Our warehouse customers move loaded pallets from production to dispatch with walk-behind trucks, and they can't staff the night shift. We want to sell them a driverless low-lift pallet truck.

1. It carries 2,000 kg with the load's centre 600 mm from the heel of the forks.
2. The pallets are open-bottom, 1000 x 1200 to ISO 6780, entered from the 1000 side. Under the deck they leave 100 mm of height, between a centre bearer up to 160 wide and outer bearers 710 apart.
3. It lifts a loaded pallet at least 90 mm clear of the floor, in 6 s or less.
4. Length up to 1,850 mm, width 950, height 1,850. It turns within a radius of 1.6 m. Customers' mezzanines limit the empty truck to 500 kg.
5. It travels at 1.2 m/s or more, fully loaded, on level indoor concrete, and crosses door tracks 8 mm high. It stops within 10 mm of its mark.
6. It finds its way without floor marks. Loaded pallets stand up to 1.3 m high and must not blind it.
7. It works among people, to ISO 3691-4. Anyone can stop it from either side, and a dead truck can be pushed away.
8. It works 5 hours on a charge, then charges itself in 2 hours at existing posts. These have two sprung contacts, one 56 mm above the other, centred 126 mm above the floor, and give a 48 V battery up to 35 A.
9. A standing person can read its state and give it orders.
10. We expect to build 300 a year. Parts and labour should stay under €14,000 a truck, and all tooling together under €40,000.
11. We are a steel fabricator for handling equipment. We have no press for large tools. Two fitters build each truck, with one 500 kg hoist.

**Design reasoning**

**Where 2,000 kg can stand**

I start with balance. The forks need about 1,125 mm under a 1,200 deep pallet, so the length limit leaves 725 mm for the body. If the truck held the load out in front of its wheels, it would need at least 2,000 x 600 / 725 = 1,655 kg of counterweight, even with all of that at the nose. The limit is 500 kg. So the load stands between wheels: load rollers in the fork tips and a driven wheel under the body.

Two driven wheels side by side could steer by their difference in speed. Their axis would stay parallel to the rollers' axis, though, and the rollers would scrub in every turn. One wheel that steers ±90° puts the turning centre on the rollers' axis. The bumper's farthest point is then 1.39 m from it with the forks down, and nearer with them up.

With the forks up, the wheel is 1,136 mm from the rollers and 938 from the load's centre. The rollers take 19.6 x 938 / 1,136 = 16.2 kN, or 8.1 kN a fork. An 80 x 70 polyurethane roller is good for 550 kg, or 5.4 kN, so each fork gets two on a rocking bogie, at about 4 kN each.

**Keeping the rollers down while the forks go up**

The fork top is 85 high when lowered, 15 below the pallet's deck, and rises 120. The rollers have to swing down by the same amount. A cylinder in each fork would need hoses in the forks and a way to keep the two level. I use a linkage: as the fork frame rises, a link to the chassis turns a rocker at each heel, and this pushes a rod that swings the roller arm down.

The rod pushes because there is no room to pull. The arm's pivot is 33 above the floor and the rod's pin 30.5 above that. The same lever below the pivot would drag on the floor. The short lever costs force, most of all as the lift begins. The rollers then carry about 8 kN a fork, with the truck's own share: 8 kN x 140 / 30.5 = 37 kN. A 25 mm square bar carries that at 59 MPa, with 236 MPa in the M16 stud that joins it to its eye. Over 801 mm between its pins it buckles at about 105 kN. The rocker is a 65 tube, bored 44 for its bushes; about 2 kN m gives 47 MPa in it. I reckon that the rollers follow the floor within 0.5 mm over the lift, which the first truck has to show.

Each fork is a 6 mm S355 channel, 170 wide and 50 deep. The arm's pivot pulls it toward the tip with 37 kN, 40 mm below the channel's centre of area. That is 1.5 kN m of bending, and with the pull itself some 210 MPa in the channel alone. Two 10 mm ribs bring it to about 85 MPa. They taper over their last 200 mm, so that they don't end in a hard step.

The frame slides on two 40 mm columns, with one cylinder between them. Payload, frame, return springs and friction come to an estimated 27.5 kN. A 50 mm bore has 1,963 mm², so that takes 140 bar of the pack's 160. A ball screw would need its own brake and overload protection. A stock power pack brings check and relief valves with it, which helps the price. The cylinder stands between ball seats, so bending columns put no side load on its seals.

**A drive that goes in as one lump**

Rolling resistance of about 2% on 2,400 kg is 470 N, or 54 N m at a 230 wheel. The motor gives 4.8 N m x 26 x 0.92 = 115 N m, and 3,000 rpm gives 1.39 m/s. Its spring brake puts 16 x 26 = 416 N m on the wheel.

For steering, the wheel carries about 7 kN. Turned on the spot, its 75 mm tread needs roughly 0.7 x 7,000 x 0.019 = 93 N m. The servo, through its 50:1 gearbox and a 72 to 18 tooth pair, gives 54 x 4 x 0.95 = 205 N m at 90°/s. An absolute encoder reads the ring through its own pinion, so the servo's gearbox play stays out of the angle. A crossed roller bearing carries the unit.

All this hangs from a 20 mm deck. The fitters build it at the bench, hoist it in, and put six M12 screws into two rails. The motor turns with the wheel, so its leads are held 36 mm from the steering axis and cross from there to a fixed bracket. Three cables to the fork frame hang in a loop that folds as it rises.

**Energy, sight and stopping**

Lead-acid takes a night to charge, so the battery is lithium iron phosphate, 48 V 50 Ah, 26 kg. At an estimated average of 480 W its 2,400 Wh last 5 h. Two brass strips on the nose, centred 98 and 154 mm above the floor, meet the posts' contacts at 126 ± 28, and a contactor keeps the positive one dead until the truck has docked.

A lifted load's top reaches 1,300 + 105 = 1,405 mm. The lidar looks out above 1,590, on a 62 mm tube that also carries the cables and the touch screen, about 1,050 up. Two safety scanners look out through slots at the front corners. The stop button on each side of the body is at about 550 mm, where a standing person has to stoop for it, so each side has a second one on the pole below the screen, 930 up. The bumper is a pressure-sensitive edge.

**What €40,000 of tooling allows**

At 300 a year, castings or pressed panels would spend the tooling money on a few pieces. The structure is laser-cut plate, bent and welded, with seats bored after welding where they must line up. The grey housing is rolled sheet in two halves, which come off sideways past the pole. The blue cover is too curved for sheet, so it is vacuum-formed ABS on a single raised tool, with 2.5° of taper on its sides. Only the small screen housing gets an injection mould: the radio aerial sits inside it and needs plastic round it.

**Building and servicing it**

Weld and bore the frames, then pin rollers, rods and rockers into the fork frame. Stand the cylinder in the chassis, slide the fork frame in, and drop the columns through. Tighten the columns' upper holders with the forks raised, so that the guides align them; then ream and dowel them. Next come the deck, castors, electrics and battery, then pole, housing and cover. With the plate over the ram off, head and piston come out upward for new seals. The covers' leads part at plugs under the cap.

**Check against the brief**

1. Load: not met yet, and to be tested. The cylinder works at 140 of 160 bar and the rollers at about 4 of 5.4 kN. The rod bushes bear 37 MPa in the mean, but an estimated 55 to 75 at their rims, against a rating of 70. The upper figure is over it, so the rods' pins have to get thicker, to bow less. Their wear and the life of the ribs' end welds are to be tested.
2. Pallets: the size is met. The forks measure 682 over their pivot pins and 322 between the wiring covers on their inner sides. That leaves 14 a side at the outer bearers, and whether the truck aims that well is to be tested. The arms hang 12 over the floor when lowered, so pallets with bottom boards are ruled out.
3. Lift: met, 105 mm clear, with 15 in hand for sag at the tips; 120 / 25 = 4.8 s of the 6 allowed.
4. Size: met, 1,657 x 844 x 1,640 mm within 1,850 x 950 x 1,850, turning in 1.39 m of 1.6. Mass: estimated at 400 kg, to be weighed.
5. Speed: met, 1.39 m/s body first for the 1.2 asked, at 54 of the motor's 115 N m. Door tracks: to be tested. The controller has to take them at a run, because from rest the leading rollers need about 6 kN and the wheel peaks at 290 / 0.115 = 2.5 kN. Stopped against one, it has to back the truck off for a new run. That control is still to be written. Stopping within 10 mm: to be tested.
6. Sight over the load: met, by 185 mm. Finding its way: to be tested.
7. ISO 3691-4: not met yet, and to be tested. The scanners don't cover the fork side, so the truck creeps at 0.3 m/s forks first. It can still crush someone, so two more safety scanners must look back under the lifted pallet; their place and fields have to be worked out. Stop buttons: met, two on each side, at about 550 and 930 mm. Pushing: not met yet, and to be tested. The brake's hand release lies under the blue cover, and the wheel keeps the angle at which the truck died. The release needs a handle outside the cover, and the steering a hand crank, still to be worked out.
8. Five hours: not met yet, and to be tested, as the sum has no reserve. A 60 Ah battery gives 60 x 48 / 480 = 6 h, but has to be found in the present one's size, as the links and the cover leave no room for a larger case. Charging: 50 Ah at 35 A takes 1.4 h, and 60 Ah 1.7 h, plus the taper at the end, to be tested.
9. Screen and console: met by the touch screen, which shows the state and takes orders about 1,050 up, tilted 16.5° toward the reader. The console's key and buttons, at about 620, take a stoop.
10. Cost: not costed. Cut and bent plate, the stock power pack, the formed cover and the single small mould serve it. The two added safety scanners, among the dearest parts, count against it. The tooling isn't costed either. Before release, parts and the fitters' hours must be priced against €14,000, and the forming tool, the mould and the welding fixtures against €40,000.
11. Shop: met. No piece needs a large press tool, and the whole truck is under the hoist's 500 kg by estimate.

The changes under 1, 7 and 8 aren't in the model that follows yet. Those under 7 hold up the release: without them no truck should run among people.

design.py (build123d, millimetres) builds the pieces and their assembly, and ends with product, the parts list, where each made piece names the folder of its shop programs. Its other words: bodies: what moves as one, the first standing still; joins: how the copies of a body hold; joints: a tree, each at 0 in the pose drawn; stops: copies that meet at the end of a range; loops: pins that close a linkage; couples: gears, screws, belts and cables; rolls: how it runs on the floor; springs: their two ends; cables: drawn only; order: each copy with the way it comes from, and how far; show: about six seconds of the product at work; along: threaded on before the wire is fixed; carries: the load of its use; yearly: how many are made in a year; spec: the ratings, loads, sizes and flows of such a product; drives: what moves each axis; tools: tool points with their payload; unit: two parts of one bought reducer or screw. Part 1 of 5:

FILE: design.py
"""Autonomous pallet truck, 2000 kg. x runs from the fork tips to the nose, with 0 at the back of the body."""

import functools
import math
import re

from build123d import *


def sin(a):
    return math.sin(math.radians(a))


def cos(a):
    return math.cos(math.radians(a))


def tan(a):
    return math.tan(math.radians(a))


def ring_of(radius, count, start=0.0, about=(0, 0)):
    return [(about[0] + radius * cos(start + k * 360 / count), about[1] + radius * sin(start + k * 360 / count)) for k in range(count)]


def corners(dx, dy, about=(0, 0)):
    return [(about[0] + i * dx, about[1] + j * dy) for i in (-1, 1) for j in (-1, 1)]


def both(points):
    """The points, and their twins across the middle of the truck."""
    return [(x, s * y) for s in SIDES for x, y in points]


def square_to(a, b):
    """The direction that points to the right of the line from a to b."""
    return ((b[1] - a[1]) / math.dist(a, b), (a[0] - b[0]) / math.dist(a, b))


SIDES = (-1, 1)  # right, left
PITCH = {3: 0.5, 4: 0.7, 5: 0.8, 6: 1, 8: 1.25, 10: 1.5, 12: 1.75, 14: 1.5, 16: 2}  # M14 is the fine thread of the oil port
CLEAR = {3: 3.4, 4: 4.5, 5: 5.5, 6: 6.6, 8: 9, 10: 11, 12: 13.5}
CLINCH_HOLE = 8.7  # for an M6 self-clinching nut
RUN, LEAD = 0.04, 0.5  # what a pin or column is under its bush; the chamfer that leads into a seat

# ---- Body outline
HALF, TOP, SEAM = 390, 620, 170  # half width, height, and where the blue cover begins
ARCH_FOOT, ARCH_R, ARCH_LEAN, SHOULDER_R, HOUSING_T = 260, 520, 28, 35, 3
NOSE, NOSE_FLAT, NOSE_R, NOSE_TURN, CORNER_R = 470, 75, 900, 14, 75
NOSE_RUN = (HALF - NOSE_FLAT - NOSE_R * sin(NOSE_TURN) - CORNER_R * (1 - sin(NOSE_TURN))) / cos(NOSE_TURN)
CORNER = (NOSE - NOSE_R * (1 - cos(NOSE_TURN)) - NOSE_RUN * sin(NOSE_TURN) - CORNER_R * cos(NOSE_TURN), HALF - CORNER_R)
SKIRT_T, SKIRT_TOP = 5, 174
SLOT_FROM, SLOT_TURN, SLOT_TOP = 159, 6.5, 102  # scanner slot: its rear end, its front end as an angle on the nose, its top
VENT_FROM, VENT_TO, VENT_H = 168, 330, 9
LEDGE, BUMPER_T, BUMPER_Z, BUMPER_H, BUMPER_END = 12, 20, 44, 25, -14

# ---- Blue cover
COVER_T, COVER_TAPER, BOW = 3, 2.5, 1300
COVER_ROWS = [(150, 466, 78), (212, 465, 74), (274, 463, 66), (336, 460, 57), (398, 455, 48), (460, 448, 40), (522, 438, 34), (584, 425, 32), (646, 410, 32)]  # height, nose, corner radius
BROW_Z, BROW_X, BROW_LEAN, BROW_R = 522, 438, 38, 22
ROOF_FALL, ROOF_R = 11.5, 18
RECESS_Z, RECESS_W, RECESS_H, RECESS_LEAN, RECESS_DEPTH = 352, 468, 274, 7.5, 12
CONSOLE = Plane((SEAM, 0, TOP - 2), x_dir=(cos(1.5), 0, -sin(1.5)), z_dir=(sin(1.5), 0, cos(1.5)))  # falls 1.5 degrees, the draft
CONSOLE_L, CONSOLE_REAR, CONSOLE_FRONT, PANEL_T = 176, 176, 120, 2
PANEL_SCREWS, PANEL_RIM, PANEL_R, FRONT_SCREW = both([(18, 128)]), 9, 8, (168, 0)
KEY_AT, TOGGLE_AT, BUTTON_AT, KNOBS_AT = (92, -46), (90, 14), (62, -92), [(134, -58), (132, -6), (124, 66)]
CONTROL_D, TOGGLE_D = 19, 12  # threads of the panel controls
COVER_BLOCK, COVER_BLOCK_X = (36, 28, 24), 300
COVER_PEG = (COVER_BLOCK_X, HALF - 1.15 - COVER_T - (COVER_BLOCK_X - SEAM) * tan(COVER_TAPER) - COVER_BLOCK[1] / 2)
STOP_X, STOP_Z, STOP_D = 88, 546, 22
INLET_X, INLET_D = 140, 25  # socket for a hand charger, beside the left stop button

# ---- Chassis, inside the covers
BASE_Z, BASE_T = 50, 20
FLOOR = BASE_Z + BASE_T
WALL_X, WALL_T, GATE_HALF, GATE_TOP, NECK_HALF, NECK_TOP = 0, 8, 335, 290, 132, 470  # flush with the housing's edge: the heel plate rises past no ledge
CHEEK_Y, CHEEK_T, POST_FROM, POST_TO, POST_FOOT, CHEEK_TO = 140, 10, 80, 150, 185, 425
DECK_Z, DECK_T, DECK_HALF, CAP_T = 304, 20, 170, 15
DECK_TOP, CAP_TOP = DECK_Z + DECK_T, TOP - HOUSING_T
RAIL_T, RAIL_IN, RAIL_SCREWS = 20, 134, [(x, 157) for x in (235, 320, 405)]
RAIL_Z, CAP_Z = DECK_Z - RAIL_T, CAP_TOP - CAP_T
SHELF_T, SHELF_FROM, BAY_Y = 10, 85, 197
SHELF_Z = SKIRT_TOP - SHELF_T
BAY_WALL_X, BAY_WALL_T = 170, 3  # 6.6 clear of the circle that the steered gearbox sweeps
BAFFLE_T, BAFFLE_H, BAFFLE = 3, SHELF_Z - FLOOR, [(162, 381), (335, 340), (385, 290), (450, 178)]
TAB_REACH = 17
TAB_SCREWS = [(HALF - HOUSING_T - TAB_REACH, 215), (205, CAP_TOP - TAB_REACH)]  # they hold each half of the grey housing to the rear wall
TAB_T = 8
LOOP_T, LOOP_HOLE, LOOP_HALF, MOTOR_LOOP_Z, FORK_LOOP_Z = 3, 26, 19, 565, 556  # brackets at the ends of the cables' loops
APRON_HALF, APRON_T, APRON_TOP, APRON_FOOT = 95, 5, 165, 45  # it carries the rear wall's face on between the forks, up past the raised heel plate's lower edge
APRON_SCREWS, APRON_ROOM, SILL_X, SILL_BACK = [(30, y) for y in (-70, 0, 70)], 5, 12, 72  # the base plate ends behind the apron, and well back from the heel plate beside it
PLUG_X, PLUG_Y, PLUG_T, PLUG_HALF, PLUG_D, COUPLING_D = 140, 170, 3, 19, 20, 18  # the covers' leads part here, within reach once the blue cover is drawn forward
PLUG_Z = {"right": [582], "left": [582, 548, 514]}  # right stop button; left stop button, charge socket, console

# ---- Forks, for open-bottom pallets. The truck travels with them right up, which lifts the roller arms clear of sills.
LIFT = 120
HEEL_GAP, HEEL_T, HEEL_HALF, HEEL_TOP = 5, 25, 345, 490  # no finger enters the gap to the rear wall, of which the rated load takes 1.4; the plate carries 2.7 kN m from each fork to the guides
HEEL_IN = WALL_X - HEEL_GAP
HEEL_X = HEEL_IN - HEEL_T
FORK_L, FORK_W, FORK_Y, FORK_T, FORK_R, FORK_TOP, FORK_LOW = 1125, 170, 255, 6, 8, 85, 35
TIP_L, TIP_W, TIP_LOW, TIP_HOLE = 150, 76, 51, (50, 14)
TIP_TOP_HOLES, TIP_TOP_HOLE_D = both([(-100, 26), (-72, 26)]), 4
FORK_END = HEEL_X - FORK_L + TIP_L
FORK_UNDER, FORK_IN = FORK_TOP - FORK_T, FORK_W / 2 - FORK_T
WINDOW_X, WINDOW_L, WINDOW_W, WINDOW_R = -842, 274, 110, 12
TOP_SLOTS, TOP_SLOT = both([(-675, 52)]), (20, 7)
SIDE_HOLE, SIDE_HOLE_D, SMALL_HOLE_D = (-988, 63), 10, 6
FLAG_SCREW, FLAG_R, FLAG_LUG, FLAG_T, FLAG_SPIGOT = (20, 10), 17, 7, 4, 24  # from the pivot; a flag on the fork's inner side locks the pivot pin
RIB_T, RIB_Y, RIB_TO, DOUBLER_T, LOBE_R = 10, 35, -660, 5, 20
RIB_NOSE, RIB_TAPER = 5, 200  # each rib runs out short of the top slots, and hands its load to the sides along its taper
DUCT_H, DUCT_D, DUCT_T, DUCT_Z = 20, 9, 2, 61  # wiring cover
GUIDE_X, GUIDE_Y, COLUMN_D, GUIDE_T, GUIDE_HALF, GUIDE_Z = 108, 95, 40, 25, 127, (135, 310)
GUIDE_TOP = GUIDE_Z[1] + GUIDE_T
COLUMN_SEAT, BUSH_D, WEB_Y, WEB_T, GUIDE_WAY = 10, 44, 60, 10, (50, -88)
GUIDE_BUSH = (COLUMN_D, BUSH_D, 26, 53, 2)  # bore, outside, length, flange and its thickness
HOLDER_W, HOLDER_T, HOLDER_BORE, HOLDER_SCREWS = 78, 15, COLUMN_D + 0.06, corners(29, 29)
HOLDER_DOWEL, HOLDER_DOWELS = (8, 28), both([(0, 30)])  # each pair takes 4.3 kN at the rated load, 43 MPa
HOLDER_DOWEL_SEAT = HOLDER_DOWEL[0] - 0.02
COLUMN_TAPER = (0.4, 1.5)  # the lead-in at each end, 15 degrees
SPRING_WIRE, SPRING_D, SPRING_COILS, SPRING_FREE = 5, 56, 17, 325  # the pair pushes the empty forks down with 420 N, and with 1100 N at the top
SPRING_Z = GUIDE_TOP + GUIDE_BUSH[4]
SPRING_L = CAP_Z - HOLDER_T - SPRING_Z
SENSOR_D, SENSOR_PITCH, TIP_SENSOR = 12, 1, (0, (TIP_LOW + FORK_UNDER) / 2)
LOAD_SENSOR = (APRON_HALF + 19, FORK_TOP + 30)  # beside the apron; it meets a pallet's deck, 100 to 144 above the floor, both lowered and lifted

# ---- Linkage, as (x, z) with the forks down. These lengths keep the rollers on the floor within 0.5 over the whole lift.
# At the rated load a bogie carries 8.1 kN, a push rod 37 kN and a link 9 kN. The bushes bear 38 MPa at most in the mean, and 55 to 75 at the rims where the pins bow.
# Every pin is locked in the piece that has no bush, so that only bushes wear.
PIVOT, BOGIE, ROD_PIN = (-745, 33), (-885, 40), (-730, 63.5)
ROCKER, EYE_PIN, ARM_PIN, LUG_PIN = (40, 113), (71, 61), (258, 162), (215, 255)
LEVER_T, EYE_W, EYE_H, EYE_L, EYE_NOSE, ROD_W, NUT_H, ROD_GAP = 15, 40, 35, 62, 22, 25, 8, 26
ROCKER_D, ROCKER_RING, ARM_Y, LINK_T, PLAY = 65, 40, 173, 8, 0.5
WELD_PLAY = 1.5  # on each side of what goes between the faces of a welded arm
SLEEVE_R, SLEEVE_NOSE, SLEEVE_NECK, NECK_LOW, NIPPLE_WAY = 17, 20, 38, 11, 150  # the neck passes over the pivot pin when the forks are up
ROD_L = EYE_PIN[0] - ROD_PIN[0] - EYE_L - ROD_GAP - SLEEVE_NECK
LEVER_Y = EYE_W / 2 + PLAY  # from the fork's middle to a lever
ROCKER_Y, ROCKER_L, COLLAR_D, COLLAR_T, BLOCK_T, BLOCK_R = 228, 146, 60, 2.5, 20, 36  # middle and length of each rocker's hub
BLOCK_Y = ROCKER_L / 2 + COLLAR_T + PLAY  # from a hub's middle to a bearing block
ROCKER_BUSH, PIVOT_BUSH, EYE_BUSH, SLEEVE_BUSH = (40, 44, 40), (30, 34, 30), (25, 28, EYE_W), (25, 28, 20)  # greased; bore, outside, length
BOGIE_BUSH, LINK_BUSH = (20, 23, 11.5, 30, 1.5), (20, 23, LEVER_T)  # dry; the bogie's has a flange, which is its thrust face
NIPPLE_Y, NIPPLE_SEAT, GREASE_WAY = 200, (13, 3), 3
ROLLER_D, ROLLER_W, HUB_D, TANDEM, BOGIE_T, ARM_T = 80, 70, 60, 52, 10, 20
AXLE_L = ROLLER_W + 4
ARM_IN = AXLE_L / 2 + BOGIE_T + BOGIE_BUSH[4] + WELD_PLAY  # from the fork's middle to a roller arm's cheek
ARM_OUT = ARM_IN + ARM_T
ARM_EYE, ARM_CROWN, WASHER_T, SHIM_T = 21, (5, 0), 1.5, 2  # shims from none to 4 are chosen to leave each welded arm 0.5 of play a side
BOGIE_SHIM = (28, BOGIE_BUSH[0] + 0.1, WELD_PLAY - PLAY)  # likewise from none to 2.5, for each bogie between its welded cheeks
EAR_IN, TIE_BACK, TIE_BACK_R, TIE_SLOT, TIE_SLOT_R = 25, (-28, 2), 15, (-18, -12), 12  # the slot between the tie's ears: its back and its floor, from the pivot
SLEEVE_L = 2 * (EAR_IN - WELD_PLAY)
BOGIE_RANGE, DOWEL_R, DOWEL_D, DOWEL_L = (-10, 70), 20, 6, 30  # a dowel in each cheek keeps the bogie from flipping over; a 10 mm step rocks it by 6 degrees
DOWEL_SEAT = DOWEL_D - 0.02
DOWEL_AT = ring_of(DOWEL_R, 1, 90 - sum(BOGIE_RANGE) / 2, BOGIE)[0]
BEARING, FLOAT = (20, 47, 14), 0.2  # 6204; each sits this far in, so that the axle's screws put no thrust on it
CLIP = {20: (1.2, 19, 1.3, 4, 2.6, 2, 1.7)}  # DIN 471: thickness, groove, slot, lug, width, plier hole, edge
KEEPER_T, KEEPER_R, KEEPER_FLAT = 2, 15, 7  # a strip under the outer circlips holds both pins of a link by their flats
LINK_GRIP = LEVER_T + 2 * (PLAY + LINK_T) + KEEPER_T
END_PLAY, PIN_LEAD = 1, 0.7  # a pin stands out so far from welded and bent pieces, which may come out wide; the chamfer on its ends
SPRING_PIN, SHAFT_SPRING_PIN = (6, 35), (8, 60)
PINS = {  # diameter, half the grip, thickness of the piece that holds each end, its spring pin, and the way that this lies
    "arm": (SLEEVE_BUSH[0], ARM_IN, ARM_IN - EAR_IN, SPRING_PIN, square_to(PIVOT, ROD_PIN)), "bogie": (BOGIE_BUSH[0], ARM_OUT, ARM_T, SPRING_PIN, (0, -1)),
    "eye": (EYE_BUSH[0], LEVER_Y + LEVER_T, LEVER_T, SPRING_PIN, square_to(EYE_PIN, ROCKER)), "rocker": (ROCKER_BUSH[0], BLOCK_Y + BLOCK_T, BLOCK_T, SHAFT_SPRING_PIN, (0, 1))}

# ---- Lift cylinder, from its foot. With the springs and the friction of guides and pins, the rated load takes 27.5 kN, or 140 bar
# It stands between two ball seats, so that it takes no side load when the columns bend.
BALL_H, BALL_R, SPIGOT_D, SPIGOT_HOLE = 9.1, 22, 16, 17.5  # DIN 6319 C 17 on D 19
RAM_PLATE, RAM_PLATE_SCREWS = (64, 128, 25), corners(19, 49)
FOOT_SPIGOT, RAM_SPIGOT = BALL_H + BASE_T + PLAY, BALL_H + RAM_PLATE[2] + PLAY  # their screws keep them in, but don't clamp them
BARREL_D, BARREL_BORE, RAM_D, FOOT_H, PISTON_Z, PISTON_H, RAM_STUD = 65, 50, 32, 28, 32, 40, 16
RAM_FOOT, RAM_TOP = PISTON_Z + PISTON_H, GUIDE_TOP - FLOOR - 2 * BALL_H
HEAD_Z = RAM_FOOT + LIFT
BARREL_TOP, HEAD_TOP, PORT_Z, PORT_D = HEAD_Z + 28, HEAD_Z + 42, 13, 14  # port ISO 9974 M14 x 1.5
SPOT_D, SPOT_DEPTH = 23, 3  # the flat that the fitting seals on
HEAD_THREAD, SEAL_BORE = 55, 52  # M55 x 1.5
WELD_BEVEL, WELD_BORE, HONED_Z = 5, 51, FOOT_H + 16  # the bore is relieved at the weld, where the hone runs out
BAND_W, BAND_T, BAND_GAP = 9.7, 1.5, 0.25  # guide rings, and the gap that they keep between the metal faces
O_GROOVE, SEAL_GROOVE, WIPER_GROOVE = (HEAD_Z + 3, 3.3, SEAL_BORE - 4), (HONED_Z + 4, 8, BARREL_BORE - 10), (HEAD_TOP - 8, 5, 40)  # from, width, diameter
PISTON_BAND, HEAD_BAND = (RAM_FOOT - 13, BAND_W, BARREL_BORE - 2 * BAND_T), (HEAD_Z + 16, BAND_W, RAM_D + 2 * BAND_T)

# ---- Steered drive, built on its deck at the bench
STEER_X, WHEEL_D, WHEEL_W, WELL_R = 308, 230, 75, 135
AXLE_Z = WHEEL_D / 2
HELICAL, BEVEL, LAYSHAFT_Y = 3.43, 7.58, 62  # 26 : 1 in all
SLEW_BORE, SLEW_D, SLEW_H, SLEW_PITCH, SLEW_SINK = 90, 210, 25, 147.5, 8.6
SLEW_INNER, SLEW_OUTER = ring_of(56, 12, 15), ring_of(93.5, 12)
REGISTER_D, REGISTER = SLEW_D + 0.16, 3  # milled in one set-up with the pilots: the centres hold to 0.2, and the backlash allows 0.41
MODULE, RING_TEETH, PINION_TEETH, RING_T, BACKLASH, NECK_D = 3, 72, 18, 18, 0.15, 70
SLEW_TOP = DECK_Z + REGISTER
SLEW_Z = SLEW_TOP - SLEW_H
RING_Z = SLEW_Z - RING_T - 2
MESH = MODULE * (RING_TEETH + PINION_TEETH) / 2
SERVO_AT, ENCODER_AT = [(STEER_X - MESH * cos(45), s * MESH * sin(45)) for s in SIDES]
SERVO_FLANGE, SERVO_SCREWS, SERVO_PILOT, SERVO_SHAFT = (76, 10), ring_of(42.5, 4), (70, 16), (22, 36)  # diameter, length; 93 MPa of bending at the peak torque
SERVO_SHOULDER, SERVO_THREAD = (30, 4), (8, 19)  # the shaft's centre thread is to DIN 332
ENCODER_SCREWS, ENCODER_PILOT, ENCODER_SHAFT, ENCODER_FLAT = ring_of(24, 3), (36, 10), (10, 20), 1  # clamping flange of size 58
PINION_Z, PINION_H = RING_Z - 1, RING_T + 2
SERVO_HUB = (40, DECK_TOP - SERVO_PILOT[1] - SERVO_SHOULDER[1] - PINION_Z)  # diameter, length; the end screw draws it against the shaft's shoulder
END_WASHER, END_SEAT = (28, 9, 5), (29, 6)  # outside, bore, thickness; its counterbore in the pinion, which stops 1 short of the shaft's end
ENCODER_HUB = (24, 51, 38.5)  # diameter, length, height of the set screw
FLANGE_H, FLANGE_D, FLANGE_SINK, MOTOR_PILOT, MOTOR_SCREWS = 45, 170, 12, 110, ring_of(72.5, 4, 45)
MOTOR_Z, MOTOR_L, BRAKE_L = SLEW_TOP + FLANGE_H, 130, 48
END_PIN, END_PINS, END_PIN_Z, END_PIN_DEPTH = (12, 40), both(ring_of(95, 1, 105)), 34, 20  # a pin in the motor flange meets those in the deck at 98 degrees
END_PIN_SEAT = END_PIN[0] - 0.02
LEAD_X, LEAD_FOOT, LEAD_SCREWS = 36, 28, both([(52, 10)])  # the motor's leads are held this near the steering axis
WHEEL_BOLTS = ring_of(32, 5, 90)
CASTOR, CASTOR_D, CASTOR_T, TRAIL, CASTOR_SCREWS = (300, 262), 80, 8, 28, corners(40, 30)

# ---- Nose
SCANNER_WAY = 60
SCANNER = (CORNER[0] + 39 * cos(SCANNER_WAY), CORNER[1] + 39 * sin(SCANNER_WAY))
SCANNER_SCREWS = [(-20, 0), (20, 0)]
CONTACT_Z, CONTACT_W, CONTACT_H, CONTACT_T, CONTACT_SCREW = 126, 132, 86, 20, 52
CONTACT_SCREWS = [(s * CONTACT_SCREW, 0) for s in SIDES]  # their heads stay under the strips' faces, clear of the charger's shoes
STRIP_L, STRIP_H, STRIP_T, STRIP_Z, STRIP_SCREW, STRIP_SCALLOP = 128, 26, 5, 28, 48, 18
TERMINAL_D, TERMINAL_L, TERMINAL_HOLE, TERMINAL_FLANGE = 12, 28, 20, (40, 2.8)

# ---- Pole, screen and head
POLE_X, POLE_D, POLE_WALL, FOOT_T, POLE_TOP, POLE_WAY = 85, 62, 3, 12, 1492, 46
FOOT_L, FOOT_W, FOOT_R, FOOT_SCREWS = 124, 118, 10, corners(48, 45)
SCREEN_Z, SCREEN_H, SCREEN_W, SCREEN_BACK, SCREEN_LOW, SCREEN_LEAN, SCREEN_WALL = 986, 134, 234, -15, 128, 16.5, 3  # back and low: x from the pole's axis
SCREEN_FACE = Plane((SCREEN_LOW - SCREEN_H / 2 * tan(SCREEN_LEAN), 0, SCREEN_H / 2), x_dir=(0, 1, 0), z_dir=(cos(SCREEN_LEAN), 0, sin(SCREEN_LEAN)))
BEZEL, GLASS, DISPLAY = (204, 112, 6), (156, 76), (170, 88, 26)
DISPLAY_SCREWS = [(s * 94, v) for s in SIDES for v in (-12, 36)]
SCREEN_SCREWS = [(12, 34), (50, 34)]  # in each side
FRONT_PLATE, FRONT_PLATE_R, FRONT_PLATE_SCREWS, INSERT_D = (228, 133, 2), 8, corners(106, 58), 4.5
DRAFT, WING_T, WING_L = 1, 4, 58
STOP_PLATE, STOP_BOX, POLE_STOP_Z, POLE_STOP_SCREWS = (40, 92), (64, 50), 930, both([(0, 39)])  # boxed stop buttons that a standing person reaches
HEAD_T, HEAD_R, HEAD_HALF, HEAD_FROM, HEAD_TO = 3, 3, 77, -40, 112  # x from the pole's axis
HOOD_T, HOOD_TOP, HOOD_FROM, HOOD_TO, FLAP_H, LEG_H, LEG_W = 2.5, 1589, -46, 134, 72, 149, 50
HEAD_SCREW_X, HEAD_SCREW_Z, HOOD_SLOT = (-14, 86), 1510, 56
LIDAR_X, LIDAR_SCREWS = 63, corners(33, 33)
LAMP_X, LAMP_Z, LAMP_D = 22, 1542, 16
CAMERA_X, CAMERA_Z, CAMERA_D, CAMERA_FLAT, CAMERA_TILT = 122, 1440, 82, 16, 25
YOKE_X, YOKE_W, YOKE_SCREWS, LIP_HALF, LIP_H = 88, 28, both([(0, 24)]), 66, 16
CAMERA_WAY, CAMERA_WAY_D = (58, 0), 16
AERIAL, AERIAL_X = (16, 70, 3), 62  # radio passes the screen's plastic housing

# ---- Electrics
BATTERY, BATTERY_X = (296, 135, 280), 234
BATTERY_SCREWS = [(-110, 80), (20, 80), (100, -80)]
BATTERY_AT = (BATTERY_X, BAY_Y + BATTERY[1] / 2)
POWER_T, SPACERS = 8, [(112, 385), (112, 490), (390, 205), (390, 260)]
PACK_AT, PACK_SCREWS = (135, 328), [(-36, -14), (36, -14)]
BOARD_AT, BOARD_SIZE, BOARD_T, STANDOFF_H, LID_T = (218, 510), (130, 110), 1.6, 12, 1.5  # above the battery, where a hand reaches its plugs
BOARD_SCREWS = corners(60, 50)
BOARD_PLUGS = {  # place on the board, rows and columns of pins: no two plugs are alike
    "supply": (-50, 24, 1, 2), "safety relay": (-50, 0, 2, 3), "network switch": (-50, -22, 2, 1),
    "coils": (-34, 43, 1, 6), "signals": (2, 43, 1, 7), "console": (38, 42, 2, 4),
    "computer": (52, 20, 2, 2), "drives": (50, -2, 1, 5), "battery": (52, -22, 1, 3),
    "limits": (-30, -42, 2, 5), "forks": (20, -43, 1, 9),
}
LIMIT_EARLY = 2  # each sensor meets an edge of the upper guide this far before the stroke ends
LIMIT_AT = [(118, GUIDE_Z[1] + LIMIT_EARLY), (118, GUIDE_TOP + LIFT - LIMIT_EARLY)]
POWER_FACE, WALL_FACE = Plane.XZ.offset(BAY_Y + POWER_T), Plane.YZ.offset(WALL_X + WALL_T)
UNITS = {  # width, length, depth of the case; its sockets on the lid
    "traction drive": ((110, 150, 55), {"plus": (-40, 55), "minus": (-15, 55), "link": (10, 55), "motor": (35, 50), "encoder": (35, 10), "bus in": (35, -25), "bus out": (35, -55), "stop": (12, -55)}),
    "steering drive": ((60, 110, 40), {"link": (-15, 40), "motor": (15, 40), "encoder": (15, 5), "bus": (15, -30)}),
    "contactor": ((45, 50, 52), {"in": (-15, 15), "out": (15, 15), "coil": (-10, -15)}),
    "precharge": ((26, 60, 24), {"in": (0, 20), "out": (0, 0), "coil": (0, -20)}),
    "fuse": ((46, 76, 30), {"in": (11, 28), "main": (-11, -28), "charge": (11, -28), "pump in": (-11, 0), "pump": (-11, 28), "key": (11, 0)}),
    "minus bar": ((40, 60, 26), {"battery": (-10, 20), "drive": (10, 20), "pump": (-10, -20), "charge": (10, -20), "converter": (0, 0)}),
    "computer": ((130, 170, 30), {"bus": (54, 0), "network": (54, 35), "camera": (54, 70)}),
    "network switch": ((50, 90, 22), {"supply": (10, 30), "lidar": (-10, -30), "screen": (-10, 0), "computer": (10, -30), "aerial": (10, 0)}),
    "safety relay": ((60, 120, 30), {
        "board": (18, -45), "left stop": (0, -45), "left scanner": (-18, -45), "angle": (18, -15), "main contactor": (0, -15), "pump contactor": (-18, -15),
        "drives": (-18, 15), "right scanner": (0, 15), "right stop": (18, 45), "edge": (-18, 45), "pole stops": (18, 15)}),
    "converter": ((55, 90, 28), {"plus": (10, 30), "minus": (10, 0), "out": (-10, -30)}),
    "horn": ((50, 50, 30), {"supply": (15, -15)}),
}
ON_POWER = {  # x, z, turn
    "traction drive": [(255, 275, 0)], "steering drive": [(343, 365, 0)], "contactor": [(280, 415, 0), (225, 415, 0), (345, 235, 0)], "precharge": [(390, 400, 0)],
    "fuse": [(245, 485, 90)], "minus bar": [(345, 475, 90)]}
ON_WALL = {"computer": [(250, 372, 90)], "safety relay": [(-225, 525, 90)], "network switch": [(-212, 455, 90)], "converter": [(-212, 385, 90)], "horn": [(-315, 345, 0)]}  # y, z, turn
EAR, EAR_T, SOCKET_D, SOCKET_H = 7, 3, 13, 7


def unit_screws(table):
    """Where the two ears of each unit lie on its plate."""
    return [(u - s * (UNITS[name][0][1] / 2 + EAR) * sin(turn), v + s * (UNITS[name][0][1] / 2 + EAR) * cos(turn)) for name, spots in table.items() for u, v, turn in spots for s in SIDES]


def shifted(points, by):
    return [(x + by[0], y + by[1]) for x, y in points]


def less(a, b):
    return (a[0] - b[0], a[1] - b[1])


# ---- Features that many pieces share. Those that return nothing work on the part or sketch that is being built.
UP = (Align.CENTER, Align.CENTER, Align.MIN)
DOWN = (Align.CENTER, Align.CENTER, Align.MAX)


def span(x0, x1, y0, y1, r=0, mode=Mode.ADD):
    with Locations(((x0 + x1) / 2, (y0 + y1) / 2)):
        RectangleRounded(abs(x1 - x0), abs(y1 - y0), r, mode=mode) if r else Rectangle(abs(x1 - x0), abs(y1 - y0), mode=mode)


def holes(d, points):
    with Locations(*points):
        Circle(d / 2, mode=Mode.SUBTRACT)


def strap(a, ra, b, rb):
    """Two circles and the tangents between them."""
    a, b = Vector(a), Vector(b)
    lean = math.degrees(math.acos((ra - rb) / (b - a).length))
    left, right = [(b - a).normalized().rotate(Axis.Z, s * lean) for s in (1, -1)]
    way = (b - a).normalized()
    add(Face(Wire([Edge.make_line(a + right * ra, b + right * rb), Edge.make_three_point_arc(b + right * rb, b + way * rb, b + left * rb),
                   Edge.make_line(b + left * rb, a + left * ra), Edge.make_three_point_arc(a + left * ra, a - way * ra, a + right * ra)])))


def polygon(points, mode=Mode.ADD):
    turning = sum(a[0] * b[1] - a[1] * b[0] for a, b in zip(points, points[1:] + points[:1]))
    Polygon(*(points if turning > 0 else points[::-1]), align=None, mode=mode)


def round_at(sketch, points, r):
    fillet([v for v in sketch.vertices() if any(math.dist((v.X, v.Y), p) < 0.01 for p in points)], r)


def block(x0, x1, y0, y1, z0, z1, mode=Mode.ADD):
    with Locations(((x0 + x1) / 2, (y0 + y1) / 2, (z0 + z1) / 2)):
        Box(abs(x1 - x0), abs(y1 - y0), abs(z1 - z0), mode=mode)


def rod(d, start, way, length, mode=Mode.ADD):
    with Locations(Plane(start, z_dir=way)):
        Cylinder(d / 2, length, align=UP, mode=mode)


def bore(d, start, way, length):
    rod(d, start, way, length, Mode.SUBTRACT)


def tap_drill(d, pitch=None):
    return round(d - (pitch or PITCH[d]) + 0.01, 1)


def tapped(d, start, way, depth, deep=None):
    """A blind thread, with its drilled hole three pitches deeper or to the depth given."""
    core, deep = tap_drill(d), deep or depth + 3 * PITCH[d]
    with Locations(Plane(start, z_dir=way)):
        add(spun([(0, 0), (d / 2, 0), (d / 2, depth), (core / 2, depth), (core / 2, deep), (0, deep + core / 2 / tan(59))]), mode=Mode.SUBTRACT)


def sunk(d, points, z):
    """Holes for ISO 10642 heads in the face at z."""
    with Locations(*[(x, y, z) for x, y in points]):
        CounterSinkHole(CLEAR[d] / 2, 1.13 * d, counter_sink_angle=90)


def spun(profile):
    """The solid that a profile of (radius, z) gives about z."""
    return Solid.revolve(Face(Wire.make_polygon([(r, 0, z) for r, z in profile])), 360, Axis.Z)


def flange(a, b, t, r, outline, up=False):
    """Bends a flange off the edge a to b of a flat from z = 0 to t that lies left of that edge. outline: along the edge from a, and away from the bend."""
    a, b, z = Vector(a), Vector(b), Vector(0, 0, 1)
    along = (b - a).normalized()
    out, centre = along.cross(z), a + z * (t + r if up else -r)
    add(Solid.revolve(Face(Wire.make_polygon([a, b, b + z * t, a + z * t])), 90, Axis(centre, out.cross(z) if up else z.cross(out))))
    add(Solid.extrude(Plane(centre + out * r, x_dir=along, z_dir=out if up else -out).location * outline.face(), out * t))


def lead_in(part, sizes, z=None):
    """Chamfers the mouths of the seats of those diameters: all, or those in the face at z."""
    mouths = part.edges().filter_by(GeomType.CIRCLE).filter_by(lambda e: e.is_closed and round(2 * e.radius, 2) in sizes)
    chamfer([e for e in mouths if z is None or abs(e.arc_center.Z - z) < 0.01], LEAD)


def plate(sketch, t, seats=(), z=None):
    with BuildPart() as part:
        extrude(sketch.sketch, t, dir=(0, 0, 1))
        if seats:
            lead_in(part, seats, z)
    return part.part


def cross_hole(kind, point, z):
    """For the spring pin that locks a pin of that kind at point, in a piece drawn as seen from the right."""
    (d, length), way = PINS[kind][3], Vector(PINS[kind][4])
    bore(d, Vector(*point, z) - way * length, way, 2 * length)


def turned(profile, grooves=()):
    """grooves: (from, width, inner diameter, outer diameter) of the rings that are cut out."""
    with BuildPart() as part:
        with BuildSketch(Plane.XZ):
            polygon(profile)
            for z, width, inner, outer in grooves:
                span(inner / 2, outer / 2, z, z + width, mode=Mode.SUBTRACT)
        revolve(axis=Axis.Z)
    return part.part


def tube(outer, inner, length):
    return turned([(inner / 2, 0), (outer / 2, 0), (outer / 2, length), (inner / 2, length)])


def gear(teeth):
    """Involute teeth of 20 degrees, the first one on +x."""
    pitch = MODULE * teeth / 2
    base, root, tip = pitch * cos(20), pitch - 1.25 * MODULE, pitch + MODULE
    involute = lambda r: math.degrees(math.tan(a := math.acos(min(base / r, 1))) - a)
    half = lambda r: 90 / teeth - math.degrees(BACKLASH / 2 / pitch) + involute(pitch) - involute(r)
    at = lambda r, a: Vector(r * cos(a), r * sin(a))
    low, edges = root + 1.4, []
    foot = half(low) + math.degrees(1.05 / root)
    for k in range(teeth):
        a = k * 360 / teeth
        for s in SIDES:
            edges.append(Edge.make_three_point_arc(at(root, a + s * foot), at(root + 0.45, a + s * (half(low) + math.degrees(0.35 / root))), at(low, a + s * half(low))))
            edges.append(Edge.make_three_point_arc(*[at(r, a + s * half(r)) for r in (low, pitch, tip)]))
        edges.append(Edge.make_three_point_arc(at(tip, a - half(tip)), at(tip, a), at(tip, a + half(tip))))
        edges.append(Edge.make_three_point_arc(at(root, a + foot), at(root, a + 180 / teeth), at(root, a + 360 / teeth - foot)))
    return Face(Wire(edges))


# ---- Skin
def arch_half(z):
    """Half the width of the body at height z."""
    knee = ARCH_FOOT + ARCH_R * sin(ARCH_LEAN)
    up = min(max(z, ARCH_FOOT), knee) - ARCH_FOOT
    return HALF - ARCH_R + math.sqrt(ARCH_R**2 - up**2) - max(z - knee, 0) * tan(ARCH_LEAN)


def arch(inset, foot):
    """The body's section across the truck."""
    knee = (HALF - ARCH_R + (ARCH_R - inset) * cos(ARCH_LEAN), ARCH_FOOT + (ARCH_R - inset) * sin(ARCH_LEAN))
    with BuildSketch() as section:
        with BuildLine():
            Polyline((0, foot), (HALF - inset, foot), (HALF - inset, ARCH_FOOT))
            RadiusArc((HALF - inset, ARCH_FOOT), knee, -(ARCH_R - inset))
            Polyline(knee, (knee[0] - (TOP - inset - knee[1]) * tan(ARCH_LEAN), TOP - inset), (0, TOP - inset))
            mirror(about=Plane.YZ)
        make_face()
        fillet([v for v in section.vertices().group_by(Axis.Y)[-1] if abs(v.X) > 1], SHOULDER_R - inset)
    return section.sketch


def plan(out, rear):
    """The skirt's outline seen from above, grown by out."""
    with BuildSketch() as outline:
        with BuildLine():
            flat = Line((NOSE + out, 0), (NOSE + out, NOSE_FLAT))
            bow = JernArc(flat @ 1, flat % 1, NOSE_R + out, NOSE_TURN)
            run = Line(bow @ 1, bow @ 1 + bow % 1 * NOSE_RUN)
            corner = JernArc(run @ 1, run % 1, CORNER_R + out, 90 - NOSE_TURN)
            Polyline(corner @ 1, (rear, HALF + out), (rear, 0))
            mirror(about=Plane.XZ)
        make_face()
    return outline.sketch


def cover_section(z, half, nose, corner, bow):
    """The cover at height z: sides that close in toward a bowed front, and round corners."""
    k, hub = tan(COVER_TAPER), Vector(nose - bow, 0, z)
    c = half - corner / cos(COVER_TAPER) + (SEAM - hub.X) * k
    u = (k * c + math.sqrt((bow - corner) ** 2 * (1 + k * k) - c * c)) / (1 + k * k)
    centre = hub + Vector(u, c - k * u, 0)
    front, side = (centre - hub).normalized(), Vector(sin(COVER_TAPER), cos(COVER_TAPER), 0)
    r, a, m, b = Vector(SEAM - 20, half + 20 * k, z), centre + side * corner, centre + (side + front).normalized() * corner, centre + front * corner
    twin = lambda p: Vector(p.X, -p.Y, p.Z)
    return Wire([Edge.make_line(r, a), Edge.make_three_point_arc(a, m, b), Edge.make_three_point_arc(b, (nose, 0, z), twin(b)),
                 Edge.make_three_point_arc(twin(b), twin(m), twin(a)), Edge.make_line(twin(a), twin(r)), Edge.make_line(twin(r), r)])


def cover_hull(inset, back=0):
    slope = lambda z: math.hypot(1, (arch_half(z + 1) - arch_half(z - 1)) / 2)
    return Solid.make_loft([cover_section(z, arch_half(z) - 1 - inset * slope(z), nose - inset - back, r - inset, BOW - inset) for z, nose, r in COVER_ROWS])


def console_section(z, grow, rear=-19, corner=None):
    """The raised console, on its own plane."""
    slant = (CONSOLE_REAR - CONSOLE_FRONT) / CONSOLE_L
    tip, tail = (CONSOLE_L + grow, CONSOLE_FRONT + grow * (math.hypot(1, slant) - slant)), (rear, CONSOLE_REAR - rear * slant + grow * math.hypot(1, slant))
    with BuildSketch(Plane.XY.offset(z)) as section:
        with BuildLine():
            ThreePointArc((tip[0], -tip[1]), (tip[0] + 9, 0), tip)
            Polyline(tip, tail, (rear, -tail[1]), (tip[0], -tip[1]))
        make_face()
        fillet(section.vertices().group_by(Axis.X)[-1], corner or 28 + grow)
    return section.sketch


def recess_section(x, grow):
    with BuildSketch(Plane.YZ.offset(x)) as section:
        with Locations((0, RECESS_Z)):
            Trapezoid(RECESS_W + 2 * grow * (1 / cos(RECESS_LEAN) + tan(RECESS_LEAN)), RECESS_H + 2 * grow, 90 - RECESS_LEAN, rotation=180)
        fillet(section.vertices(), 26 + grow)
    return section.sketch


@functools.cache
def cover_body(inset):
    """All that the cover encloses: inset 0 is its outside, COVER_T its inside and the forming tool."""
    cone = lambda rise: BOW - inset / cos(BROW_LEAN) - rise * tan(BROW_LEAN)
    roof = Plane((SEAM, 0, TOP - 2.5 - inset / cos(ROOF_FALL)), z_dir=(sin(ROOF_FALL), 0, cos(ROOF_FALL)))
    with BuildPart() as body:
        add(cover_hull(inset))
        with Locations((BROW_X - BOW, 0, BROW_Z - 400)):
            Cone(cone(-400), cone(200), 600, rotation=(0, 0, 180), align=UP, mode=Mode.INTERSECT)
        fillet([e for e in body.faces().filter_by(GeomType.CONE)[0].edges() if e.center().Z < COVER_ROWS[-1][0] - 5], BROW_R - inset)
        split(bisect_by=roof, keep=Keep.BOTTOM)
        fillet([e for e in body.faces().filter_by(roof)[0].edges() if e.center().X > SEAM], ROOF_R - inset)
        with BuildPart(mode=Mode.PRIVATE) as console:  # its flanks lean 26.6 degrees
            loft([console_section(-52, 26 - 1.118 * inset), console_section(-inset, -0.618 * inset)], ruled=True)
            fillet(console.faces().sort_by(Axis.Z)[-1].edges().filter_by(lambda e: e.center().X > 0), 8 - inset)
        add(CONSOLE.location * console.part)
        with BuildPart(mode=Mode.SUBTRACT):  # the recess in the front
            loft([recess_section(410, 1.15 * inset - 18), recess_section(474, 1.15 * inset + 18)], ruled=True)
            add(cover_hull(inset, RECESS_DEPTH), mode=Mode.SUBTRACT)
        face_at = lambda z: min(body.faces(), key=lambda f: f.distance_to((NOSE, 0, z)))
        fillet(face_at(SKIRT_TOP).inner_wires()[0].edges(), 7 - inset)
        fillet(face_at(RECESS_Z).edges(), 5 + inset)
    return body.part


CONTROLS_AT = [KEY_AT, BUTTON_AT, *KNOBS_AT]
CONSOLE_HOLES = [(CLEAR[5], p) for p in PANEL_SCREWS] + [(CONTROL_D + 0.5, p) for p in CONTROLS_AT] + [(TOGGLE_D + 0.5, TOGGLE_AT), (CLEAR[4], FRONT_SCREW)]


def make_blue_cover():
    with BuildPart() as cover:
        add(cover_body(0))
        block(SEAM, NOSE + 10, -HALF - 10, HALF + 10, SKIRT_TOP + 1, TOP + 10, Mode.INTERSECT)
        add(cover_body(COVER_T), mode=Mode.SUBTRACT)
        for d, (u, v) in CONSOLE_HOLES:
            bore(d, CONSOLE.from_local_coords((u, v, 2)), -CONSOLE.z_dir, COVER_T + 4)
    return cover.part


def make_cover_block():  # bonded inside the cover's foot; the head of a screw in it is a peg that drops into the shelf
    with BuildPart() as part:
        Box(*COVER_BLOCK, align=UP)
        bore(6, (0, 0, 0), (0, 0, 1), COVER_BLOCK[2])
    return part.part


def make_console_panel():
    with BuildSketch() as flat:
        add(console_section(0, -PANEL_RIM, 1, PANEL_R))
        for d, p in CONSOLE_HOLES:
            holes(d, [p])
    return plate(flat, PANEL_T)


def make_console_tab():
    with BuildSketch() as flat:
        span(-1.7, 32, -14, 14)
        fillet(flat.vertices().group_by(Axis.X)[-1], 6)
        holes(5, [(PANEL_SCREWS[0][0], 0)])
    return plate(flat, TAB_T)


def stop_seat(s, x=STOP_X):
    return Plane((x, s * arch_half(STOP_Z), STOP_Z), x_dir=(1, 0, 0), z_dir=(0, s * cos(ARCH_LEAN), sin(ARCH_LEAN)))


def housing_half(s):
    """Each half comes off sideways, with the pole left standing."""
    with BuildPart() as housing:
        with BuildSketch(Plane.YZ):
            add(arch(0, SKIRT_TOP))
            add(arch(HOUSING_T, SKIRT_TOP - 1), mode=Mode.SUBTRACT)
            span(s * 0.5, s * (HALF + 1), 0, TOP + 1, mode=Mode.INTERSECT)
        extrude(amount=SEAM - 2)
        with BuildSketch(Plane.XY.offset(CAP_TOP)):
            with Locations((POLE_X, 0)):
                RectangleRounded(FOOT_L + 2, FOOT_W + 2, FOOT_R + 1)
        extrude(amount=HOUSING_T, mode=Mode.SUBTRACT)
        for d, x in [(STOP_D, STOP_X)] + [(INLET_D, INLET_X)] * (s > 0):
            bore(d + 0.3, stop_seat(s, x).origin, -stop_seat(s).z_dir, 10)
    return housing.part


def make_right_housing():
    return housing_half(-1)


def make_left_housing():
    return housing_half(1)


def make_housing_tab():
    with BuildSketch() as flat:
        span(-14, TAB_REACH, -20, 20)
        fillet(flat.vertices().group_by(Axis.X)[0], 6)
        holes(6, [(0, 0)])
    return plate(flat, TAB_T)


def make_skirt():
    ray = lambda centre, r, a, s: (centre[0] + r * cos(a), s * (centre[1] + r * sin(a)))
    nose = (NOSE - NOSE_R, NOSE_FLAT)
    with BuildPart() as skirt:
        with BuildSketch(Plane.XY.offset(FLOOR)):
            add(plan(0, 0))
            add(plan(-SKIRT_T, -1), mode=Mode.SUBTRACT)
        extrude(amount=SKIRT_TOP - FLOOR)
        for s in SIDES:
            with BuildSketch(Plane.XY.offset(FLOOR)):  # the scanner looks out through this slot
                polygon([(SLOT_FROM, s * 300), ray(nose, NOSE_R - 30, SLOT_TURN, s), ray(nose, NOSE_R + 30, SLOT_TURN, s), (NOSE + 30, s * (HALF + 10)), (SLOT_FROM, s * (HALF + 10))])
            extrude(amount=SLOT_TOP - FLOOR, mode=Mode.SUBTRACT)
            for half, rise in ((24, 14), (15, 26)):  # and its body shows in a stepped notch
                with BuildSketch(Plane.XY.offset(SLOT_TOP)):
                    polygon([ray(CORNER, 0, 0, s), ray(CORNER, 100, SCANNER_WAY - half, s), ray(CORNER, 100, SCANNER_WAY + half, s)])
                extrude(amount=rise, mode=Mode.SUBTRACT)
            block(VENT_FROM, VENT_TO, s * (HALF - 10), s * (HALF + 1), SKIRT_TOP - VENT_H, SKIRT_TOP, Mode.SUBTRACT)
            bore(5, (NOSE, s * CONTACT_SCREW, CONTACT_Z), (-1, 0, 0), SKIRT_T)
            bore(TERMINAL_HOLE, (NOSE, 0, CONTACT_Z + s * STRIP_Z), (-1, 0, 0), SKIRT_T)
        ends = skirt.edges().filter_by(GeomType.LINE).filter_by(lambda e: abs(e.length - SKIRT_T) < 0.01 and abs(e.center().Z - SLOT_TOP) < 0.01 and abs(e.center().X - SLOT_FROM) < 0.01)
        fillet(ends, 9)
    return skirt.part


def make_baffle():  # shuts the scanner's slot off from the inside
    with BuildPart() as baffle:
        with BuildSketch():
            with BuildLine():
                FilletPolyline(*BAFFLE, radius=4 + BAFFLE_T / 2)
            trace(line_width=BAFFLE_T)
        extrude(amount=BAFFLE_H / 2, both=True)
    return baffle.part


def make_contact_block():
    with BuildPart() as part:
        with BuildSketch():
            RectangleRounded(CONTACT_W, CONTACT_H, 4)
            holes(TERMINAL_D + 0.2, both([(0, STRIP_Z)]))
            holes(5, corners(STRIP_SCREW, STRIP_Z))
            holes(CLEAR[5], CONTACT_SCREWS)
        extrude(amount=CONTACT_T)
    return part.part


def make_contact_strip():
    with BuildPart() as strip:
        with BuildSketch():
            Rectangle(STRIP_L, STRIP_H)
            holes(2 * STRIP_SCALLOP, shifted(CONTACT_SCREWS, (0, -STRIP_Z)))
        extrude(amount=STRIP_T)
        sunk(5, [(s * STRIP_SCREW, 0) for s in SIDES], STRIP_T)
        sunk(6, [(0, 0)], STRIP_T)
    return strip.part


def make_terminal_sleeve():  # carries the current from strip to lug; the screw clamps through metal only
    return tube(TERMINAL_D, CLEAR[6], TERMINAL_L)


TERMINAL_BUSH = [(TERMINAL_HOLE / 2 - 0.1, TERMINAL_FLANGE[1] + SKIRT_T - 0.2), (TERMINAL_HOLE / 2 - 0.1, TERMINAL_FLANGE[1]), (TERMINAL_FLANGE[0] / 2, TERMINAL_FLANGE[1]), (TERMINAL_FLANGE[0] / 2, 0)]


def make_terminal_bush():  # keeps sleeve and lug off the skirt
    return turned([*TERMINAL_BUSH, (TERMINAL_D / 2 + 0.1, 0), (TERMINAL_D / 2 + 0.1, TERMINAL_BUSH[0][1])])


# ---- Chassis
COLUMNS = both([(GUIDE_X, GUIDE_Y)])
BUMPER_WAY, CLAMP_HOLES = (60, -362), both([(60, 45), (190, 175)])  # the latter hold it on the mill, and drain it


def make_base_plate():
    with BuildPart() as base:
        with BuildSketch() as flat:
            add(plan(LEDGE, BUMPER_END))
            span(BUMPER_END - 1, WALL_X, -HEEL_HALF - 25, HEEL_HALF + 25, mode=Mode.SUBTRACT)  # a finger's room beside the heel plate
            span(-20, SILL_X, -ARM_Y, ARM_Y, mode=Mode.SUBTRACT)
            for s in SIDES:  # room for the rockers, a grease gun and the tip sensors' cables; it leaves no ledge for the heel plate to shear against
                span(-20, 125, s * (CHEEK_Y + CHEEK_T + 8), s * GATE_HALF, 10, Mode.SUBTRACT)
                span(-20, SILL_BACK, s * APRON_HALF, s * ARM_Y, 10, Mode.SUBTRACT)
            holes(2 * WELL_R, [(STEER_X, 0)])
            holes(152, both([CASTOR]))
            holes(60, both([SCANNER]))  # the scanners go in from below
            holes(20, [BUMPER_WAY])
            holes(CLEAR[10], COLUMNS)
            holes(SPIGOT_HOLE, [(GUIDE_X, 0)])
            holes(CLEAR[6], CLAMP_HOLES)
            holes(8, APRON_SCREWS)
        extrude(amount=BASE_T)
        for x, y in COLUMNS:
            bore(COLUMN_D, (x, y, BASE_T), (0, 0, -1), COLUMN_SEAT)
        lead_in(base, [COLUMN_D], BASE_T)
    return base.part


def make_rear_wall():
    with BuildSketch() as flat:
        add(arch(SKIRT_T, FLOOR))
        span(-GATE_HALF, GATE_HALF, 0, GATE_TOP, 12, Mode.SUBTRACT)
        span(-NECK_HALF, NECK_HALF, 0, NECK_TOP, 12, Mode.SUBTRACT)
        holes(CLEAR[6], [(s * y, z) for s in SIDES for y, z in TAB_SCREWS])
        holes(4, unit_screws(ON_WALL))
        holes(3, shifted(BOARD_SCREWS, BOARD_AT))
    return plate(flat, WALL_T)


def make_apron():  # it goes in from below, once the fork frame hangs on its columns
    bend = WALL_X + 2 * APRON_T
    with BuildSketch() as upright:
        span(0, 2 * APRON_HALF, 0, APRON_TOP - BASE_Z - APRON_T)
        fillet(upright.vertices().group_by(Axis.Y)[-1], 5)
    with BuildPart() as apron:
        with BuildSketch() as foot:
            span(bend, APRON_FOOT, -APRON_HALF, APRON_HALF)
            fillet(foot.vertices().group_by(Axis.X)[-1], 10)
            holes(CLEAR[8], APRON_SCREWS)
        extrude(amount=APRON_T)
        flange((bend, APRON_HALF), (bend, -APRON_HALF), APRON_T, APRON_T, upright.sketch, up=True)
    return apron.part

def make_cheek():
    with BuildSketch() as flat:
        polygon([(POST_FROM, FLOOR), (CHEEK_TO, FLOOR), (CHEEK_TO, RAIL_Z), (POST_FOOT, RAIL_Z), (POST_FOOT, DECK_Z), (POST_TO, CAP_Z), (POST_FROM, CAP_Z)])
        holes(50, [ARM_PIN])  # to reach the link's circlips
        holes(40, [(LUG_PIN[0], LUG_PIN[1] - 6)])
        holes(8, SPACERS)
        holes(SENSOR_D, LIMIT_AT)
    return plate(flat, CHEEK_T)


def make_bay_wall():  # keeps hands under the raised forks from the wheel and the gears, and the wheel's dirt from ram and columns
    with BuildSketch() as flat:
        span(-CHEEK_Y, CHEEK_Y, FLOOR, DECK_Z - 2)
    return plate(flat, BAY_WALL_T)


def make_deck_rail():  # shims under the deck take up its twist from welding
    with BuildSketch() as flat:
        span(POST_FOOT, CHEEK_TO, RAIL_IN, DECK_HALF)
        span(POST_FOOT, LUG_PIN[0] + 40, RAIL_IN, ARM_Y + 17)
        holes(12, RAIL_SCREWS)
    return plate(flat, RAIL_T)


def make_deck():
    about, r = (STEER_X, 0), REGISTER_D / 2
    with BuildPart() as deck:
        with BuildSketch():
            span(POST_TO, CHEEK_TO, 2 - CHEEK_Y, CHEEK_Y - 2)
            span(POST_FOOT + 2, CHEEK_TO, -DECK_HALF, DECK_HALF)
            span(POST_TO - 20, BAY_WALL_X, -13, 13, 10, Mode.SUBTRACT)  # the riser pipe comes up here, and keeps the cylinder from turning
            holes(SLEW_PITCH + 10, [about])
            holes(8, shifted(SLEW_OUTER, about))
            holes(END_PIN_SEAT, shifted(END_PINS, about))
            holes(CLEAR[12], both(RAIL_SCREWS))
            holes(SERVO_PILOT[0], [SERVO_AT])
            holes(6, shifted(SERVO_SCREWS, SERVO_AT))
            holes(ENCODER_PILOT[0], [ENCODER_AT])
            holes(CLEAR[4], shifted(ENCODER_SCREWS, ENCODER_AT))
        extrude(amount=DECK_T)
        lead_in(deck, [SERVO_PILOT[0], ENCODER_PILOT[0]], DECK_T)
        with Locations(about):
            add(spun([(0, 0), (r + LEAD, 0), (r, LEAD), (r, REGISTER), (0, REGISTER)]), mode=Mode.SUBTRACT)
    return deck.part


def make_cap():
    with BuildSketch() as flat:
        span(WALL_X + WALL_T, SEAM - 2, -180, 180)
        holes(POLE_WAY, [(POLE_X, 0)])
        holes(10, shifted(FOOT_SCREWS, (POLE_X, 0)))
        holes(COLUMN_D + 4, COLUMNS)
        holes(8, [p for column in COLUMNS for p in shifted(HOLDER_SCREWS, column)])
        holes(HOLDER_DOWEL_SEAT, [p for column in COLUMNS for p in shifted(HOLDER_DOWELS, column)])
    return plate(flat, CAP_T)


def make_column_holder():  # it floats by 1.5 on its screws while the raised forks' guides set the columns parallel; then it is reamed with the cap, and dowelled
    with BuildSketch() as flat:
        RectangleRounded(HOLDER_W, HOLDER_W, 8)
        holes(HOLDER_BORE, [(0, 0)])
        holes(CLEAR[10], HOLDER_SCREWS)
        holes(HOLDER_DOWEL_SEAT, HOLDER_DOWELS)
    return plate(flat, HOLDER_T, [HOLDER_BORE], HOLDER_T)


def make_return_spring():
    return tube(SPRING_D, SPRING_D - 2 * SPRING_WIRE, SPRING_L)


def make_shelf():
    with BuildSketch() as flat:
        add(plan(-SKIRT_T, SHELF_FROM))
        span(0, NOSE, CHEEK_Y + CHEEK_T, HALF, mode=Mode.INTERSECT)
        span(0, ARM_PIN[0] + 40, 0, BAY_Y, 10, Mode.SUBTRACT)  # the links swing here
        span(VENT_FROM, VENT_TO, HALF - 11, HALF + 20, 5, Mode.SUBTRACT)
        holes(8, shifted(CASTOR_SCREWS, CASTOR) + shifted(BATTERY_SCREWS, BATTERY_AT))
        holes(11, [COVER_PEG])
        holes(CLEAR[4], shifted(SCANNER_SCREWS, SCANNER))
        holes(16, [SCANNER])
    return plate(flat, SHELF_T)


def make_link_lug():
    rise = RAIL_Z - LUG_PIN[1]
    with BuildSketch() as flat:
        strap((0, 0), 23, (0, 2 * rise), 32)
        span(-50, 50, rise, 200, mode=Mode.SUBTRACT)
        holes(23, [(0, 0)])
    return plate(flat, LEVER_T, [23])


def loop_bracket(reach):
    with BuildSketch() as flat:
        span(-reach, LOOP_HALF, -LOOP_HALF, LOOP_HALF)
        fillet(flat.vertices().group_by(Axis.X)[-1], 14)
        holes(LOOP_HOLE, [(0, 0)])
    return plate(flat, LOOP_T)


def make_motor_cable_bracket():
    return loop_bracket(CAP_Z - MOTOR_LOOP_Z)


def make_fork_cable_bracket():
    return loop_bracket(GUIDE_WAY[0] - WALL_X - WALL_T)


def plug_bracket(hand):
    with BuildSketch() as flat:
        span(CHEEK_Y + CHEEK_T - PLUG_Y, PLUG_HALF, PLUG_Z[hand][-1] - PLUG_HALF, CAP_Z)
        fillet(flat.vertices().group_by(Axis.X)[-1], 10)
        holes(PLUG_D + 0.3, [(0, z) for z in PLUG_Z[hand]])
    return plate(flat, PLUG_T)


def make_right_plug_bracket():
    return plug_bracket("right")


def make_left_plug_bracket():
    return plug_bracket("left")


BRAKE_TOP = MOTOR_Z + MOTOR_L + BRAKE_L


def make_motor_lead_bracket():  # it turns with the motor; from it the leads bend level, at almost constant length, to the fixed bracket
    bend, high = LEAD_X + 2 * LOOP_T, MOTOR_LOOP_Z - BRAKE_TOP - 2 * LOOP_T
    with BuildSketch() as upright:
        span(0, 2 * LOOP_HALF, 0, high + LOOP_HALF)
        fillet(upright.vertices().group_by(Axis.Y)[-1], 14)
        holes(LOOP_HOLE, [(LOOP_HALF, high)])
    with BuildPart() as bracket:
        with BuildSketch():
            span(bend, LEAD_X + LEAD_FOOT, -LOOP_HALF, LOOP_HALF)
            holes(CLEAR[5], LEAD_SCREWS)
        extrude(amount=LOOP_T)
        flange((bend, LOOP_HALF), (bend, -LOOP_HALF), LOOP_T, LOOP_T, upright.sketch, up=True)
    return bracket.part


COLUMN_L, COLUMN_R = CAP_TOP - 1 - FLOOR + COLUMN_SEAT, (COLUMN_D - RUN) / 2
COLUMN_END = [(COLUMN_R - COLUMN_TAPER[0], 0), (COLUMN_R, COLUMN_TAPER[1])]


def make_guide_column():  # both ends are alike; a bolt in the top holds it against its foot's screw, and draws it out
    with BuildPart() as column:
        add(turned([(0, 0), *COLUMN_END, *[(r, COLUMN_L - z) for r, z in COLUMN_END[::-1]], (0, COLUMN_L)]))
        tapped(10, (0, 0, 0), (0, 0, 1), 20)
        tapped(10, (0, 0, COLUMN_L), (0, 0, -1), 20)
    return column.part
